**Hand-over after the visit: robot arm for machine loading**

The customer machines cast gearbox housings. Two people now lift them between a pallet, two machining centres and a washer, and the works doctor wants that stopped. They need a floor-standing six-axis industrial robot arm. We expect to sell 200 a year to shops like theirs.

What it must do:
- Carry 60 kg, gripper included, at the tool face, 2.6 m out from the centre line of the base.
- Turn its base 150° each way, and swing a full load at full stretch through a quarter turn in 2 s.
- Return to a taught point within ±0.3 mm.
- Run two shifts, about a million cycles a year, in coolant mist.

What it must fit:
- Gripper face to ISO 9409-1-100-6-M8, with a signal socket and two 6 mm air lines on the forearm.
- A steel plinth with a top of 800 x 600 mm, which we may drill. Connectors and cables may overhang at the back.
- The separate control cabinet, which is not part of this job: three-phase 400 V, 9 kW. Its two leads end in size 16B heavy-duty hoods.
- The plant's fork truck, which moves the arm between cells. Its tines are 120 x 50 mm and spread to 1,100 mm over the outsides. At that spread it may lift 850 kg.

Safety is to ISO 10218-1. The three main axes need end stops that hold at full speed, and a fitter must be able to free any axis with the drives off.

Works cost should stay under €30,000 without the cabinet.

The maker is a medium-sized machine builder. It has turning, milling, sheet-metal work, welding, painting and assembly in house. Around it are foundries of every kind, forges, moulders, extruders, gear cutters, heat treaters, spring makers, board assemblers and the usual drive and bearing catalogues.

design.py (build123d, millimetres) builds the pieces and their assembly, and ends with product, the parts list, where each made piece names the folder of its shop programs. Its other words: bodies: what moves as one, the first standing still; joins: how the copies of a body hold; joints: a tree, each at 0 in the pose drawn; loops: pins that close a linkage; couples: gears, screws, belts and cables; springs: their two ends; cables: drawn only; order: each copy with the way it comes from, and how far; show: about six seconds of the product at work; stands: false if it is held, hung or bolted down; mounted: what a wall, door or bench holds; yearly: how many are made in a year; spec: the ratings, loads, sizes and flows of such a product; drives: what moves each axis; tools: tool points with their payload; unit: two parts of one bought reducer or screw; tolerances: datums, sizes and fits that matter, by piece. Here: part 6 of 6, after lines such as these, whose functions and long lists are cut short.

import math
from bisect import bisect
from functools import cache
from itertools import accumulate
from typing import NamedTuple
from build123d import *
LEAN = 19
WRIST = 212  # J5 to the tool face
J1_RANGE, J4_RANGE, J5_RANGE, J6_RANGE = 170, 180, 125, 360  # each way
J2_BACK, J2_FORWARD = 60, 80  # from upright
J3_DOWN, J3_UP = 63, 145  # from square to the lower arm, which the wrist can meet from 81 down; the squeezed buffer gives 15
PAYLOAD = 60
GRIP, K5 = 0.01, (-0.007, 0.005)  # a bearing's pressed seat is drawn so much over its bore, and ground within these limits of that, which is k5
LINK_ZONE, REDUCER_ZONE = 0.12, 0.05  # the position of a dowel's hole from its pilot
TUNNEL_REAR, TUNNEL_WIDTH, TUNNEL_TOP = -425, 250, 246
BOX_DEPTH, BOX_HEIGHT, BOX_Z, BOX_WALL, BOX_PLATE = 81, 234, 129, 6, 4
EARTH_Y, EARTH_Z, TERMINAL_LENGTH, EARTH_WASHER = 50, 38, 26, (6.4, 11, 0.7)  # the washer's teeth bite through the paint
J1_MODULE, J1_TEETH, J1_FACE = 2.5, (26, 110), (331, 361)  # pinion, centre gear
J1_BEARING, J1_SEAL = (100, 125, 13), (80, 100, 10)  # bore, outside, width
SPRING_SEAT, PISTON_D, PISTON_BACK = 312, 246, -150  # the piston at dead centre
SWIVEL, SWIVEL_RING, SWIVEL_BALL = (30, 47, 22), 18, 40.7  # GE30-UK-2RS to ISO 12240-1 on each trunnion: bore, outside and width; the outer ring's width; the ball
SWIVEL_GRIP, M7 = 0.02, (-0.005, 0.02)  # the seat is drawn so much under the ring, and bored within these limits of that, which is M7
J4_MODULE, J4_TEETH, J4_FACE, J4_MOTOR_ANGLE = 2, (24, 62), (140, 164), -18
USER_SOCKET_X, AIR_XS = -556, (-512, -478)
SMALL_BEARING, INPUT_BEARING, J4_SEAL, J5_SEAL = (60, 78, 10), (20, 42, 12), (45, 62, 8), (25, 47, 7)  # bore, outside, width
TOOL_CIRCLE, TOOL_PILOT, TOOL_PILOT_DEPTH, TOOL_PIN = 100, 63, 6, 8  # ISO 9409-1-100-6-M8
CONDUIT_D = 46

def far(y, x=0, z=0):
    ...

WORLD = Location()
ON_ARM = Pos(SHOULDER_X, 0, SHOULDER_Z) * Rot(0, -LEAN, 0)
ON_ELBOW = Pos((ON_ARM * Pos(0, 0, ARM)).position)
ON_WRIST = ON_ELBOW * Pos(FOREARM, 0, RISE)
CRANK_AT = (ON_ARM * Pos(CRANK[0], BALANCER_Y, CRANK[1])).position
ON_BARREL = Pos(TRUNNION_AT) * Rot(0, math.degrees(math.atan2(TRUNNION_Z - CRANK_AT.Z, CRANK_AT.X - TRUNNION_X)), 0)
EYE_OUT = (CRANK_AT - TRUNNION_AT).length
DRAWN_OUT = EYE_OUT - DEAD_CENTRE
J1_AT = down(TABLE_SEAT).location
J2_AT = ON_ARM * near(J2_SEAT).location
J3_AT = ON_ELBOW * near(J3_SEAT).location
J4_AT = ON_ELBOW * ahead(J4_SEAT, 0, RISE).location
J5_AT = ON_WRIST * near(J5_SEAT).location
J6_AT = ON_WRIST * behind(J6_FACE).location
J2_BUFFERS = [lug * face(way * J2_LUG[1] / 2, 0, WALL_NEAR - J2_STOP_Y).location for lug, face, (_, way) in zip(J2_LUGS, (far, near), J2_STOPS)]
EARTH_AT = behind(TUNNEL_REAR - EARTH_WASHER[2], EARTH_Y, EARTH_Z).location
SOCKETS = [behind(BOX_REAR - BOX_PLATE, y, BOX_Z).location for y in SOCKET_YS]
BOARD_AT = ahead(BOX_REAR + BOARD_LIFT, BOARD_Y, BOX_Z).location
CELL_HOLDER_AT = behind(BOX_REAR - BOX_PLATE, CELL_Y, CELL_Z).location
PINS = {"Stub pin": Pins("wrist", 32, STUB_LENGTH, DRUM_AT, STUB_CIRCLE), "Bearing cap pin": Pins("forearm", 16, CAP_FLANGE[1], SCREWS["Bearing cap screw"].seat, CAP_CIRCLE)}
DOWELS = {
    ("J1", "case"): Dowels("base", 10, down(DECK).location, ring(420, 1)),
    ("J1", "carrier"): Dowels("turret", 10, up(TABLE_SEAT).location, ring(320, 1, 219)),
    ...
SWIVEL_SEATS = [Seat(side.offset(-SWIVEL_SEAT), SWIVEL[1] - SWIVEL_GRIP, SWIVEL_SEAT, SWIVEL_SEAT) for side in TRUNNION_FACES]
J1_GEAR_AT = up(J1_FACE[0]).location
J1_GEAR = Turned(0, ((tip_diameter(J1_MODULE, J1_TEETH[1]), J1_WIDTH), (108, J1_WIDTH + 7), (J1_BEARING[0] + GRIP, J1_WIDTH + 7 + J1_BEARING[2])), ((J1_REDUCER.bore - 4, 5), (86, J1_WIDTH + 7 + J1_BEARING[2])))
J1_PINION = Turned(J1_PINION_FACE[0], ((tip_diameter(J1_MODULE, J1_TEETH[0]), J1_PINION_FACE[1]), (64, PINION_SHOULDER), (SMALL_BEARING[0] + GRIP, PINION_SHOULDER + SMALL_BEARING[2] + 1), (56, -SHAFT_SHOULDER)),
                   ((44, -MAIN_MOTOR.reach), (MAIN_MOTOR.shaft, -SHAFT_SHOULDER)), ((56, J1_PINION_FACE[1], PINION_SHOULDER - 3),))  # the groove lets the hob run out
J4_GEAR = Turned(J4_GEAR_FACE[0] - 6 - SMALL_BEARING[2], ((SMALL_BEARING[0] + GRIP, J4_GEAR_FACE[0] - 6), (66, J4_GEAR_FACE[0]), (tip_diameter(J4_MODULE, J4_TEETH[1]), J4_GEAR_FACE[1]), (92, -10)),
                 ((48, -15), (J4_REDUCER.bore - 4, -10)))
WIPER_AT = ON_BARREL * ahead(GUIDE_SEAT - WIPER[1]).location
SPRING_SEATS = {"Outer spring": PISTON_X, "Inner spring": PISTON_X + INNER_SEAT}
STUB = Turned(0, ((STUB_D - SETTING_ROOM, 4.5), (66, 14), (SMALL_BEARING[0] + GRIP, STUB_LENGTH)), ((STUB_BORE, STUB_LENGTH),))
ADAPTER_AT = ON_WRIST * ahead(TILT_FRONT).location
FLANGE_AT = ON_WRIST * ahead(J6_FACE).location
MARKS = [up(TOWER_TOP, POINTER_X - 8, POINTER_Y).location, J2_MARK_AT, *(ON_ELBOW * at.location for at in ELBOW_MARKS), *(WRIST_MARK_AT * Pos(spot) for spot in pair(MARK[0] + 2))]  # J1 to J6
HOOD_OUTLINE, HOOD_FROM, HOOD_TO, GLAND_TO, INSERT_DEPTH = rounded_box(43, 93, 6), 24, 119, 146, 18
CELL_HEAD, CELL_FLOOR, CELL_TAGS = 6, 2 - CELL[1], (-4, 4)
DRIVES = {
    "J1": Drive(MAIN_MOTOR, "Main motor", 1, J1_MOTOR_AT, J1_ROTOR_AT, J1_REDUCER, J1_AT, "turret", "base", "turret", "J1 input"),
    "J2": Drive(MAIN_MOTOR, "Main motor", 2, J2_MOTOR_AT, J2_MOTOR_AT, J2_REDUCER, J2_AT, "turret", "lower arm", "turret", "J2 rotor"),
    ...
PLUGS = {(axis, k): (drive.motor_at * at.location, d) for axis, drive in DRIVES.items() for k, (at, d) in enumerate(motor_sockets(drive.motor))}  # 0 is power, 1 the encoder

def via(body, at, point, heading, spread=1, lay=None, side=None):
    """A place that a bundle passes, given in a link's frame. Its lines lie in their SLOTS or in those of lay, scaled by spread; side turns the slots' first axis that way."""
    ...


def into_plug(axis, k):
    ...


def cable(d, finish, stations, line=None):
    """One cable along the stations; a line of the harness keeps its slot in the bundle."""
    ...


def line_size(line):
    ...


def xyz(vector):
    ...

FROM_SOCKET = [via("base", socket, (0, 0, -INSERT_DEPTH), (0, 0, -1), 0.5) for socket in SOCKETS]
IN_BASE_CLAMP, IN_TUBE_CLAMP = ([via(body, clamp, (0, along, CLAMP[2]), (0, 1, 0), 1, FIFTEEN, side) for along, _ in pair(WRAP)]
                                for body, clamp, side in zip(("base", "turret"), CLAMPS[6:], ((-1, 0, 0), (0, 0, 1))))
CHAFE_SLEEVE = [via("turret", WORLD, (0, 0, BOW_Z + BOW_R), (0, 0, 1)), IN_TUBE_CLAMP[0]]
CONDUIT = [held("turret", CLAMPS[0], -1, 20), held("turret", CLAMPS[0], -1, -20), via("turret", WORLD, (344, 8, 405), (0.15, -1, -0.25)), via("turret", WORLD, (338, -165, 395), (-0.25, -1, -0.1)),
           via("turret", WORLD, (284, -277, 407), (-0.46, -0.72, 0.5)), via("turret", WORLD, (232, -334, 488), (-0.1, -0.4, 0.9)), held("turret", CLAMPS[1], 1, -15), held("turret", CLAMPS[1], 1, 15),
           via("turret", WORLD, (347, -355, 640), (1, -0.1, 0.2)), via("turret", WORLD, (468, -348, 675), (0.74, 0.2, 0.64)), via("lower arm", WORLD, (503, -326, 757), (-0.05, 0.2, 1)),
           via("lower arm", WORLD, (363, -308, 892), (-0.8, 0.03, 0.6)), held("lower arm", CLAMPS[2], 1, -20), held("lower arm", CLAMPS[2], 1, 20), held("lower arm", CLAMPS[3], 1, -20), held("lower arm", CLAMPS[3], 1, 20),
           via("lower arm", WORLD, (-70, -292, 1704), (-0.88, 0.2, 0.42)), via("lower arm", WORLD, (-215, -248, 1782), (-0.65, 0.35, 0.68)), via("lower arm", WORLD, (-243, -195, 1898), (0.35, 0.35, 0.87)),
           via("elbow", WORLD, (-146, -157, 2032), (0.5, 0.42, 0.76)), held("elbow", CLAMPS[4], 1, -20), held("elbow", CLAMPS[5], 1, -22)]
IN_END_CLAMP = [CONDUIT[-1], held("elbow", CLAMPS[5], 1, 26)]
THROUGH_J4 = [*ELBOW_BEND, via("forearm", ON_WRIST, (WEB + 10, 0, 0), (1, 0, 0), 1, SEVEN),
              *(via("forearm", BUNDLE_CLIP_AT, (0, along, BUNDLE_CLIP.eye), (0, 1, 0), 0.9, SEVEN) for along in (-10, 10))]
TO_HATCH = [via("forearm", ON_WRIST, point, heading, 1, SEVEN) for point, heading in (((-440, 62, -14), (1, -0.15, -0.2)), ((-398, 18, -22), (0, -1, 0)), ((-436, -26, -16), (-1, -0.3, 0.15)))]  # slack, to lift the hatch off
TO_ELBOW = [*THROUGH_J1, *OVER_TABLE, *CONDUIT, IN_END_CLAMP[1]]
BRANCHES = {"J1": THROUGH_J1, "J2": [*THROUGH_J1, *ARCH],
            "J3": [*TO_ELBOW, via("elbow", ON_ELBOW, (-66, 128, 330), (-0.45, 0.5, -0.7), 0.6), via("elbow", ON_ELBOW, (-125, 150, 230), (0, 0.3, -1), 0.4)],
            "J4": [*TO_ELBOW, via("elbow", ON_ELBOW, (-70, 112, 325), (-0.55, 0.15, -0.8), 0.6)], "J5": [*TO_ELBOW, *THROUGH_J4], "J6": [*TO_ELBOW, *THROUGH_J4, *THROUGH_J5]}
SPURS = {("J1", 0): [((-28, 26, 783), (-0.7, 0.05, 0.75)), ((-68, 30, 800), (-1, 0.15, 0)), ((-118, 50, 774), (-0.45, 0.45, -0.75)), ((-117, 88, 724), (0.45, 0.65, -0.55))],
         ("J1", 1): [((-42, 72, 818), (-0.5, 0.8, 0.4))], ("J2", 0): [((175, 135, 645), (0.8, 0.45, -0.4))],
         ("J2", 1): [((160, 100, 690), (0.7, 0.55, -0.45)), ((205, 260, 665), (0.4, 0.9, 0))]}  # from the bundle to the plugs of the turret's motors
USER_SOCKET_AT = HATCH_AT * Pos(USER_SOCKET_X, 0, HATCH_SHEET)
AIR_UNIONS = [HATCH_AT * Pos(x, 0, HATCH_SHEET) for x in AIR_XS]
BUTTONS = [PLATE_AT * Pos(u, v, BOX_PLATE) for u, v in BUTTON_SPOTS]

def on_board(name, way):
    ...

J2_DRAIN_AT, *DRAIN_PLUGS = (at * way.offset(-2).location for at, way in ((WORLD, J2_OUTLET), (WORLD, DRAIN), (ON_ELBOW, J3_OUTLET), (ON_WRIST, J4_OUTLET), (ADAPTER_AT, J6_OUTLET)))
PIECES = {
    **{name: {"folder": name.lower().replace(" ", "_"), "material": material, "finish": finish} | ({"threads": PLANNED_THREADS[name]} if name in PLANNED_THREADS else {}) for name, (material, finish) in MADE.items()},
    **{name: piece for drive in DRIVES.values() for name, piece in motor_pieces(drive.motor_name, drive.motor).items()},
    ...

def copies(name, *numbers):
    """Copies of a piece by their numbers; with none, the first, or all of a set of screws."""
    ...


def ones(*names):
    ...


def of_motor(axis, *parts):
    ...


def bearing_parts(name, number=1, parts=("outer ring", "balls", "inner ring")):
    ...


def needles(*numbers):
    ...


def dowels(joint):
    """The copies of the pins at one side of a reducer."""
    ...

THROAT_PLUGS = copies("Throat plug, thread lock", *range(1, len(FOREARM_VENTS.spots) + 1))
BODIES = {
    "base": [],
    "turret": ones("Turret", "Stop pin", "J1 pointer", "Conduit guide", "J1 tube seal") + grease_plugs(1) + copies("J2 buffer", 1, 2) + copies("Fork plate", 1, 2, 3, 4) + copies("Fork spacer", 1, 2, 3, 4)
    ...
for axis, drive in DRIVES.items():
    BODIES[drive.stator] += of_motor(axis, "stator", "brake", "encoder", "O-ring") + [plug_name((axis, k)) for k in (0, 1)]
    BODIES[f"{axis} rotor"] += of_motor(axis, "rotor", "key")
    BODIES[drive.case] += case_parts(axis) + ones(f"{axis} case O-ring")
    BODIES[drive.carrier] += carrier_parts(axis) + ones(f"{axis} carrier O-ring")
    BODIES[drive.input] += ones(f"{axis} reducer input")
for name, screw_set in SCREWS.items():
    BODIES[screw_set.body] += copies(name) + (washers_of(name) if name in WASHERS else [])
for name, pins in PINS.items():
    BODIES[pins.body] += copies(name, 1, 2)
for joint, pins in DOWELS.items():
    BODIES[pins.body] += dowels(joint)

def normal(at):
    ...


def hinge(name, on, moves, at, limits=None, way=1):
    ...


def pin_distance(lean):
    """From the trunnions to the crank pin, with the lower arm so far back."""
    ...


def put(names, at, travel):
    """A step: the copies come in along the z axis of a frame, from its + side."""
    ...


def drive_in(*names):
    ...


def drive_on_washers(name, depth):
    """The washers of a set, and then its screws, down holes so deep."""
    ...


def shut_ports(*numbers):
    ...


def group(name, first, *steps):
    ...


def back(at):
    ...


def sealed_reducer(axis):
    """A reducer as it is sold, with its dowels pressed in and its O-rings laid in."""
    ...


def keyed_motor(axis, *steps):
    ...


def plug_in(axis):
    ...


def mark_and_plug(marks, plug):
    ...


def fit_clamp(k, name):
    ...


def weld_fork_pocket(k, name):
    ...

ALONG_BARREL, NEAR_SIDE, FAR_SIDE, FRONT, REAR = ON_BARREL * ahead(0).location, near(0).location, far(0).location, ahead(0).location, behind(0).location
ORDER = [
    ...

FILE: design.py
    group("turret", ones("Turret"), *(put(copies("J2 buffer", k), at, 20) for k, at in enumerate(J2_BUFFERS, 1)), put(copies("Zero mark", 2), MARKS[1], 10), put(ones("Large drain plug"), J2_DRAIN_AT, 16),
          put(copies("Turret blanking plug", 1, 2), FAR_SIDE, 12), put(ones("Stop pin"), back(WORLD), 60), put(ones("J1 tube seal"), back(WORLD), 90)),
    put(["@turret"], WORLD, 130), put(copies("J1 carrier screw"), WORLD, 300), *shut_ports(1),
    *fit_clamp(7, "Tube clamp screw"),  # the harness is drawn up through the tube and hung here, untwisted with J1 at zero, before the motor goes on
    group("J1 pinion", ones("J1 pinion"), put(bearing_parts("Small bearing", 3), WORLD, 130)),
    keyed_motor("J1", put(["@J1 pinion"], back(WORLD), 90), put(ones("Large end washer"), back(WORLD), 100), *drive_in("J1 pinion screw")),
    put(["@J1 motor"], WORLD, 190), *drive_in("J1 motor screw"), *plug_in("J1"), put(ones("J1 pointer"), REAR, 10), *drive_in("Pointer screw"), *fit_clamp(0, "Turret clamp screw"),
    # J2. Here and at J3 the input gear is screwed to the motor on the bench, and goes in and out with it while the joint stays together
    sealed_reducer("J2"), put(["@J2 reducer"], NEAR_SIDE, 50), *drive_in("J2 carrier screw"),
    keyed_motor("J2"), put(["@J2 motor"], FAR_SIDE, 170), *drive_in("J2 motor screw", "J2 gear screw"), *plug_in("J2"),
    {"put": ones("Lower arm"), "path": [[0, -37, 0], [0, 0, 700]]}, *drive_on_washers("J2 case screw", 10), put(copies("Arm blanking plug", 1, 2, 3), FAR_SIDE, 12),
    put(copies("J3 buffer", 1, 2), FAR_SIDE, 45), *drive_in("Front buffer screw", "Rear buffer screw"),
    # The balancer is closed in a press, its rod set in the eye with thread lock. It is pinned on with a split spacer on the rod, which falls free when J2 leans.
    group("balancer", ones("Balancer barrel"), *(put([bush], ALONG_BARREL, 115) for bush in copies("Rod bush", 1, 2) + ones("Rod wiper")),
          put(bearing_parts("Trunnion bearing", 1), NEAR_SIDE, 25), put(bearing_parts("Trunnion bearing", 2), FAR_SIDE, 25),
          group("rod", ones("Rod eye"), put(needles(1), FAR_SIDE, 25), put(needles(2), NEAR_SIDE, 25), put(ones("Piston rod"), back(ALONG_BARREL), 40)), put(["@rod"], ALONG_BARREL, 460),
          put(ones("Outer spring"), back(ALONG_BARREL), 490), put(ones("Inner spring"), back(ALONG_BARREL), 490), put(ones("Piston"), back(ALONG_BARREL), 110), put(ones("Piston nut, thread lock"), back(ALONG_BARREL), 100),
          put(ones("Balancer lid"), back(ALONG_BARREL), 20), *drive_in("Lid screw")),
    put(["@balancer"], back(ALONG_BARREL), 600), put(copies("Trunnion pin", 1), NEAR_SIDE, 65), put(copies("Trunnion pin", 2), FAR_SIDE, 65), put(ones("Crank pin"), NEAR_SIDE, 120),
    *drive_in("Near trunnion screw", "Far trunnion screw", "Crank screw"),
    # J3
    sealed_reducer("J3"), keyed_motor("J3"),
    group("elbow", ones("Elbow housing"), put(["@J3 reducer"], NEAR_SIDE, 90), *drive_on_washers("J3 carrier screw", 20),
          put(["@J3 motor"], FAR_SIDE, 130), *drive_in("J3 motor screw", "J3 gear screw"), *mark_and_plug([3, 4], 2)),
    put(["@elbow"], FAR_SIDE, 80), *drive_on_washers("J3 case screw", 20), *plug_in("J3"), *shut_ports(2, 3, 5),
    # J6 and the tilt housing, on the bench. The flanges of the J4 and J6 motors have no room for an O-ring, and are bedded in liquid gasket.
    sealed_reducer("J6"), keyed_motor("J6"),
    group("J6 drive", ones("J6 adapter"), put(["@J6 motor"], REAR, 45), *drive_in("J6 motor screw"), *plug_in("J6"), put(["@J6 reducer"], FRONT, 45), put(copies("Small end washer", 4), FRONT, 50), *drive_in("J6 gear screw")),
    group("wrist", ones("Tilt housing"), put(["@J6 drive"], FRONT, 200), *drive_in("J6 case screw"), put(ones("Tool flange"), FRONT, 15), *drive_in("Flange screw"), *shut_ports(4),
          put(ones("Wrist cover gasket"), REAR, 10), put(ones("Wrist cover"), REAR, 10), *drive_in("Wrist cover screw"), *mark_and_plug([5, 6], 4)),
    # J5 and J4 on the forearm
    sealed_reducer("J5"), sealed_reducer("J4"),
    keyed_motor("J5", put(ones("Motor plate"), NEAR_SIDE, 55), *drive_in("J5 motor screw"), *plug_in("J5")),
    group("input cap", ones("Input cap"), put(bearing_parts("Input bearing"), FAR_SIDE, 40), put(ones("J5 input seal"), FAR_SIDE, 30), *shut_ports(6, 7)),
    group("hatch", ones("Forearm hatch"), put(ones("User socket"), NEAR_SIDE, 20), *drive_in("User socket screw"), put(copies("Air union", 1, 2), NEAR_SIDE, 25), put(copies("Union nut", 1, 2), FAR_SIDE, 25)),
    group("cable sleeve", ones("Cable sleeve"), put(ones("Sleeve O-ring"), FRONT, 10), put(copies("Sleeve edge bush", 2), FRONT, 25)),
    group("forearm", ones("Forearm"), put(THROAT_PLUGS, FRONT, 12), *mark_and_plug([], 3), put(["@wrist"], FRONT, 220), put(["@J5 reducer"], NEAR_SIDE, 100), *drive_in("J5 carrier screw"),
          put(["@input cap"], NEAR_SIDE, 65), *drive_in("J5 case screw"),
          # The reducer alone fixes J5. The stub is set to run true on it within 0.01 by a dial gauge; the cap then finds its place on the bearing; each is tightened, reamed and pinned there.
          put(ones("Wrist stub"), FAR_SIDE, 45), *drive_in("Stub screw"), put(copies("Stub pin", 1, 2), FAR_SIDE, 50), put(bearing_parts("Small bearing", 2), FAR_SIDE, 30),
          put(ones("Bearing cap"), FAR_SIDE, 30), *drive_in("Bearing cap screw"), put(copies("Bearing cap pin", 1, 2), FAR_SIDE, 25),
          put(ones("Pulley key"), FRONT, 8), put(ones("Reducer pulley"), NEAR_SIDE, 40), put(copies("Small end washer", 3), NEAR_SIDE, 10),
          put(["@J5 motor"], NEAR_SIDE, 290), put(ones("Motor pulley"), NEAR_SIDE, 45), put(copies("Small end washer", 2), NEAR_SIDE, 10), *drive_in("Reducer pulley screw", "Motor pulley screw"),
          {"put": ones("Timing belt"), "in_place": "wound"}, *drive_in("Motor plate screw"),  # the endless belt is slipped over the pulleys with the motor slid forward
          put(["@cable sleeve"], REAR, 46), *drive_in("J4 sleeve screw"), put(["@J4 reducer"], REAR, 200), *drive_in("J4 case screw"),
          put(ones("J4 centre gear"), REAR, 100), *drive_in("J4 gear screw"), put(bearing_parts("Small bearing", 1), REAR, 40)),
    put(["@forearm"], FRONT, 170), *drive_on_washers("J4 carrier screw", 240),
    put(ones("J4 sleeve seal"), REAR, 15), put(ones("Sleeve edge bush"), REAR, 20),
    keyed_motor("J4", put(ones("J4 pinion"), FRONT, 50), put(ones("Small end washer"), FRONT, 25), *drive_in("J4 pinion screw")), put(["@J4 motor"], REAR, 70), *drive_in("J4 motor screw"), *plug_in("J4"),
    # The harness's brackets, the covers and the fork pockets. The leads of J5 and J6 are drawn in with their contacts crimped on, and then clipped into their plugs.
    put(ones("Conduit guide"), NEAR_SIDE, 15), *drive_in("Guide screw"), put(ones("Conduit ramp"), NEAR_SIDE, 150), *drive_in("Ramp screw"),
    *(step for k, name in enumerate(("Guide", "Lower", "Upper", "Ramp", "End"), 1) for step in fit_clamp(k, f"{name} clamp screw")),
    put(ones("Stub grommet"), FAR_SIDE, 35), put(ones("Cable drum"), FAR_SIDE, 20), *drive_in("Drum screw"),
    put(ones("Clip spacer"), FAR_SIDE, 20), put(ones("Cable clip", "Cable clip lining"), FAR_SIDE, 20), *drive_in("Clip screw"),
    put(ones("Bundle clip", "Bundle clip lining"), NEAR_SIDE, 210), put(copies("Bundle clip screw"), NEAR_SIDE, 220),
    put(ones("Hatch gasket"), NEAR_SIDE, 10), put(["@hatch"], NEAR_SIDE, 30), *drive_in("Hatch screw"),
    put(ones("Belt cover gasket"), NEAR_SIDE, 45), put(ones("Belt cover"), NEAR_SIDE, 45), *drive_in("Belt cover screw"),
    put(ones("Cable cover gasket"), FAR_SIDE, 25), put(ones("Cable cover"), FAR_SIDE, 25), *drive_in("Cable cover screw"),
    *weld_fork_pocket(0, "Near fork screw"), *weld_fork_pocket(1, "Far fork screw"),
]

J1_STAGE, J4_STAGE = J1_TEETH[1] / J1_TEETH[0], J4_TEETH[1] / J4_TEETH[0]
# Each rating is the smaller of the reducer's own and of the motor's torque through the gearing, of which about a fifth is lost.
RATINGS = {"J1": (3100, 7840, 83), "J2": (3724, 9310, 83), "J3": (1600, 4000, 104), "J4": (383, 1140, 212), "J5": (410, 1029, 173), "J6": (178, 535, 259)}  # N m rated and peak, degrees a second
TOOL_POINT = ON_WRIST * Pos(WRIST, 0, 0)
LINKS = {"Base": (WORLD, [("J1", "case")]), "Turret": (WORLD, [("J1", "carrier"), ("J2", "carrier")]), "Lower arm": (ON_ARM, [("J2", "case"), ("J3", "case")]),
         "Elbow housing": (ON_ELBOW, [("J3", "carrier"), ("J4", "carrier")]), "Forearm": (ON_WRIST, [("J4", "case"), ("J5", "case")]), "Tilt housing": (ON_WRIST, [("J5", "carrier")]),
         "J6 adapter": (ADAPTER_AT, [("J6", "case")]), "Tool flange": (FLANGE_AT, [("J6", "carrier")])}


def close_position(holes, zone):
    """A dowel's hole; in a link it is reamed in a jig that sits in the pilot."""
    return {"at": xyz(holes.top.from_local_coords((*holes.spots[0], -holes.depth / 2))), "d": holes.d, "size": "H7", "position": zone}


def bearing_seat(piece, bearing):
    """The ground step of a turned piece that a bearing is pressed on."""
    d, end = next(step for step in piece.outside if step[0] == bearing[0] + GRIP)
    return {"at": [0, 0, end - bearing[2] / 2], "d": d, "size": list(K5)}


TOLERANCES = {link: {"features": [close_position(DOWELS[joint].in_link(at), LINK_ZONE) for joint in joints]} for link, (at, joints) in LINKS.items()}
TOLERANCES |= {f"{axis} reducer {side}": {"features": [close_position(pin.in_reducer(DRIVES[axis].at), REDUCER_ZONE)]} for (axis, side), pin in DOWELS.items()}
TOLERANCES |= {name: {"features": [bearing_seat(piece, bearing)]} for name, piece, bearing in
               (("J1 centre gear", J1_GEAR, J1_BEARING), ("J1 pinion", J1_PINION, SMALL_BEARING), ("J4 centre gear", J4_GEAR, SMALL_BEARING), ("Wrist stub", STUB, SMALL_BEARING))}
TOLERANCES["Balancer barrel"] = {"features": [{"at": xyz(seat.floor.offset(SWIVEL_RING / 2).origin), "d": seat.size, "size": list(M7)} for seat in SWIVEL_SEATS]}
TOLERANCES["together"] = [["Tilt housing", "Wrist stub"], ["Forearm", "Bearing cap"]]

product = {
    "name": "Six-axis industrial robot arm",
    "yearly": 200,
    "pieces": PIECES,
    "bodies": BODIES,
    "joins": [
        *([f"Fork spacer-{k + 1}", other, "weld"] for k in range(4) for other in (f"Fork plate-{k + 1}", f"Fork pocket-{k // 2 + 1}")),  # MIG fillets
        *([f"Stop pad-{k}", "Stop block-1", "glue"] for k in (1, 2)),
        *([f"Zero mark-{k}", link, "glue"] for k, link in enumerate(ones("Base", "Turret", "Elbow housing", "Elbow housing", "J6 adapter", "J6 adapter"), 1)),
        *([bush, "Balancer barrel-1", "press"] for bush in copies("Rod bush", 1, 2) + ones("Rod wiper")),
        *([dowel, f"{axis} reducer {side}-1", "press"] for axis, side in DOWELS for dowel in dowels((axis, side))),
        ["Sleeve edge bush-1", "Cable sleeve-1", "press"], ["Sleeve edge bush-2", "Cable sleeve-1", "press"], ["Stub grommet-1", "Wrist stub-1", "press"],
        *([pin, piece, "press"] for name, piece in zip(PINS, ones("Wrist stub", "Bearing cap")) for pin in copies(name, 1, 2)),
        *([f"Trunnion bearing outer ring-{k}", "Balancer barrel-1", "press"] for k in (1, 2)), *([f"Needle bearing cup-{k}", "Rod eye-1", "press"] for k in (1, 2)),
        *([f"Turret blanking plug-{k}", "Turret-1", "press"] for k in (1, 2)), *([f"Arm blanking plug-{k}", "Lower arm-1", "press"] for k in (1, 2, 3)),
        ["J1 tube seal-1", "Turret-1", "press"], ["J4 sleeve seal-1", "Elbow housing-1", "press"], ["J5 input seal-1", "Input cap-1", "press"],
        ["J1 gear bearing inner ring-1", "J1 centre gear-1", "press"], ["Small bearing inner ring-1", "J4 centre gear-1", "press"], ["Small bearing inner ring-3", "J1 pinion-1", "press"],
        ["Small bearing inner ring-2", "Wrist stub-1", "press"], ["Input bearing outer ring-1", "Input cap-1", "glue"],  # retaining compound
        # These four outer rings are a push fit in H7 seats, so that the links come apart without a puller
        ["J1 gear bearing outer ring-1", "Turret-1", "press"], ["Small bearing outer ring-1", "Elbow housing-1", "press"], ["Small bearing outer ring-2", "Bearing cap-1", "press"],
        ["Small bearing outer ring-3", "Turret-1", "press"],
    ],
    "joints": [
        hinge("J1", "base", "turret", J1_AT, [-J1_RANGE, J1_RANGE], -1),
        hinge("J2", "turret", "lower arm", J2_AT, [LEAN - J2_BACK, LEAN + J2_FORWARD], -1),
        hinge("J3", "lower arm", "elbow", J3_AT, [-J3_UP - LEAN, J3_DOWN - LEAN], -1),
        hinge("J4", "elbow", "forearm", J4_AT, [-J4_RANGE, J4_RANGE]),
        hinge("J5", "forearm", "wrist", J5_AT, [-J5_RANGE, J5_RANGE], -1),
        hinge("J6", "wrist", "flange", J6_AT, [-J6_RANGE, J6_RANGE], -1),
        hinge("J1 input", "turret", "J1 input", J1_GEAR_AT), hinge("J4 input", "elbow", "J4 input", J4_AT), hinge("J5 input", "forearm", "J5 input", J5_AT, way=-1),
        *(hinge(f"{axis} rotor", drive.stator, f"{axis} rotor", drive.motor_at, way=-1 if axis == "J4" else 1) for axis, drive in DRIVES.items()),
        hinge("barrel", "turret", "barrel", ON_BARREL * far(0).location, [-55, 10]),
        {"name": "rod", "type": "slide", "on": "barrel", "moves": "rod", "at": xyz(WIPER_AT.position), "axis": normal(ALONG_BARREL), "range": [-math.ceil(DRAWN_OUT), math.ceil(max(map(pin_distance, (-J2_FORWARD, J2_BACK))) - EYE_OUT)]},
    ],
    "loops": [{"between": ["rod", "lower arm"], "at": xyz(CRANK_AT), "axis": [0, 1, 0]}],
    "couples": [
        *({"follows": drive.input, "drive": axis, "ratio": drive.reducer.ratio, "between": ones(f"{axis} reducer input", f"{axis} reducer {'case' if axis in ('J2', 'J4') else 'crank'}"), "unit": True} for axis, drive in DRIVES.items()),
        {"follows": "J1 rotor", "drive": "J1 input", "ratio": -J1_STAGE, "between": ones("J1 pinion", "J1 centre gear")},
        {"follows": "J4 rotor", "drive": "J4 input", "ratio": -J4_STAGE, "between": ones("J4 pinion", "J4 centre gear")},
        {"follows": "J5 rotor", "drive": "J5 input", "between": ones("Motor pulley", "Reducer pulley"), "belt": "Timing belt-1"},
    ],
    "springs": [{"copy": f"{name}-1", "from": ["barrel", xyz((ON_BARREL * Pos(SPRING_SEAT, 0, 0)).position)], "to": ["rod", xyz((ON_BARREL * Pos(seat, 0, 0)).position)]} for name, seat in SPRING_SEATS.items()],
    # The balancer gives J2 some 2400 N m of the 3700 that weight and payload ask at full stretch.
    "drives": [{"joint": axis, "by": of_motor(axis, "stator", "rotor"), "rated": rated, "peak": peak, "speed": speed, "brake": True} for axis, (rated, peak, speed) in RATINGS.items()],
    "tools": [{"on": "Tool flange-1", "at": xyz(TOOL_POINT.position), "payload_kg": PAYLOAD}],

    # The cabinet, which is left out, holds the six servo drives, the 24 V supply and the two-channel stop circuit that takes the torque off and lets the brakes close.
    # Motor rails: from the drives, three-phase 400 V, through Base socket-1; J1 and J2 10 A (30 A peak), J3 7 A (21 A), J4 and J5 4.5 A (14 A), J6 2 A (6 A); each in its own orange cable, with earth.
    # Brake rail: from the cabinet, 24 V 5 A, or from the battery that comes with the arm, through Base socket-2 to the brake board; the board feeds each brake by a pair in that motor's orange cable, on the drive's command or from its release button.
    # Encoder rail: from the drives, 5 V 1 A, through Base socket-2; each encoder and the motor's thermistor in a green cable, with 3.6 V from the backup cell, by way of the board, to keep the count of turns.
    # Tool rail: 24 V 2 A and two air lines, through Base socket-2 to the forearm's hatch.
    # The thirteen cables through J1 are PUR robot cables with spun shields, rated for 360 degrees of torsion a metre each way; the two air lines are PUR tube.
    # Earth: from Base socket-1 to the base's own earth screw, and to each motor's frame; the pad on the foot takes the bonding strap of the work cell.
    "cables": [
        cable(CONDUIT_D, "#c4c3c0 plastic", CONDUIT),
        *(cable(CONDUIT_D, "black rubber", wrap) for wrap in (IN_BASE_CLAMP, IN_TUBE_CLAMP, IN_END_CLAMP)),  # rubber wraps, through which the clamps squeeze the loose cables
        cable(CONDUIT_D, "black plastic", CHAFE_SLEEVE),  # open braid that hangs from the tube clamp and grips nothing: the lines twist inside it, guarded from the tube's rims
        cable(4, "yellow plastic", [via("base", SOCKETS[0], (0, 36, -INSERT_DEPTH), (0, 0, -1)), via("base", WORLD, (TUNNEL_REAR - 14, 0, 165), (0.2, 1, -0.2)), via("base", EARTH_AT, (0, TERMINAL_LENGTH, 3.6), (0, -1, 0))]),
        *(cable(line_size((axis, k)), "green rubber" if k else "orange rubber",
                [FROM_SOCKET[k], *BRANCHES[axis], *(via("turret", WORLD, *place, 0) for place in SPURS.get((axis, k), ())), into_plug(axis, k)], (axis, k)) for axis, k in PLUGS),
        cable(6, "grey rubber", [FROM_SOCKET[1], *TO_ELBOW, *THROUGH_J4, *TO_HATCH, via("forearm", USER_SOCKET_AT, (0, 0, -14), (0, 0, 1), 0)], "user"),
        *(cable(6, "blue plastic", [FROM_SOCKET[1], *TO_ELBOW, *THROUGH_J4, *TO_HATCH, via("forearm", at, (0, 0, -20), (0, 0, 1), 0)], x) for x, at in zip(AIR_XS, AIR_UNIONS)),
        *(cable(d, "grey rubber", [via("base", SOCKETS[k], (0, v, -INSERT_DEPTH), (0, 0, -1)), via("base", BOARD_AT, (-46, v * 1.7, 40), (1, v / 60, 0)), on_board(name, -1)])
          for name, d, k, v in (("supply", 5, 1, -30), ("backup", 3, 1, -20), ("brakes", 5, 0, 30))),
        *(cable(1.6, colour, [via("base", at, (u, 0, -22), (0, 0, -1)), via("base", BOARD_AT, (42, at.position.Z - BOX_Z + u, 2), (0, 0, 1)), on_board("buttons", -1)])
          for at in BUTTONS for u, colour in ((-2.5, "red plastic"), (2.5, "white plastic"))),
        *(cable(1.6, colour, [via("base", CELL_HOLDER_AT, (u, 0, CELL_FLOOR - 9), (0, 0, -1)), via("base", BOARD_AT, (-62, 66 + u, 42), (1, -0.6, 0)), on_board("cell", -1)])
          for u, colour in zip(CELL_TAGS, ("red plastic", "black plastic"))),
    ],
    "order": ORDER,
    "tolerances": TOLERANCES,
    "show": [
        {"move": {"J1": -50, "J2": 55, "J3": -20, "J5": 55}, "seconds": 1.4},
        {"move": {"J2": 66, "J3": -18, "J5": 42, "J6": 90}, "seconds": 0.7},
        {"move": {"J2": 20, "J3": -25, "J4": 90, "J5": 70}, "seconds": 1},
        {"move": {"J1": 60, "J2": 50, "J3": -15, "J4": 0, "J5": 55, "J6": -280}, "seconds": 1.7},
        {"move": {"J1": 0, "J2": 0, "J3": 0, "J5": 0, "J6": 0}, "seconds": 1.5},
    ],
    "stands": False,
    "mounted": ["Base-1"],
    "spec": {"grams": 680000, "volts": 400, "watts": 9000, "mates": [["Tool flange-1", f"PCD {TOOL_CIRCLE}"]]},
}
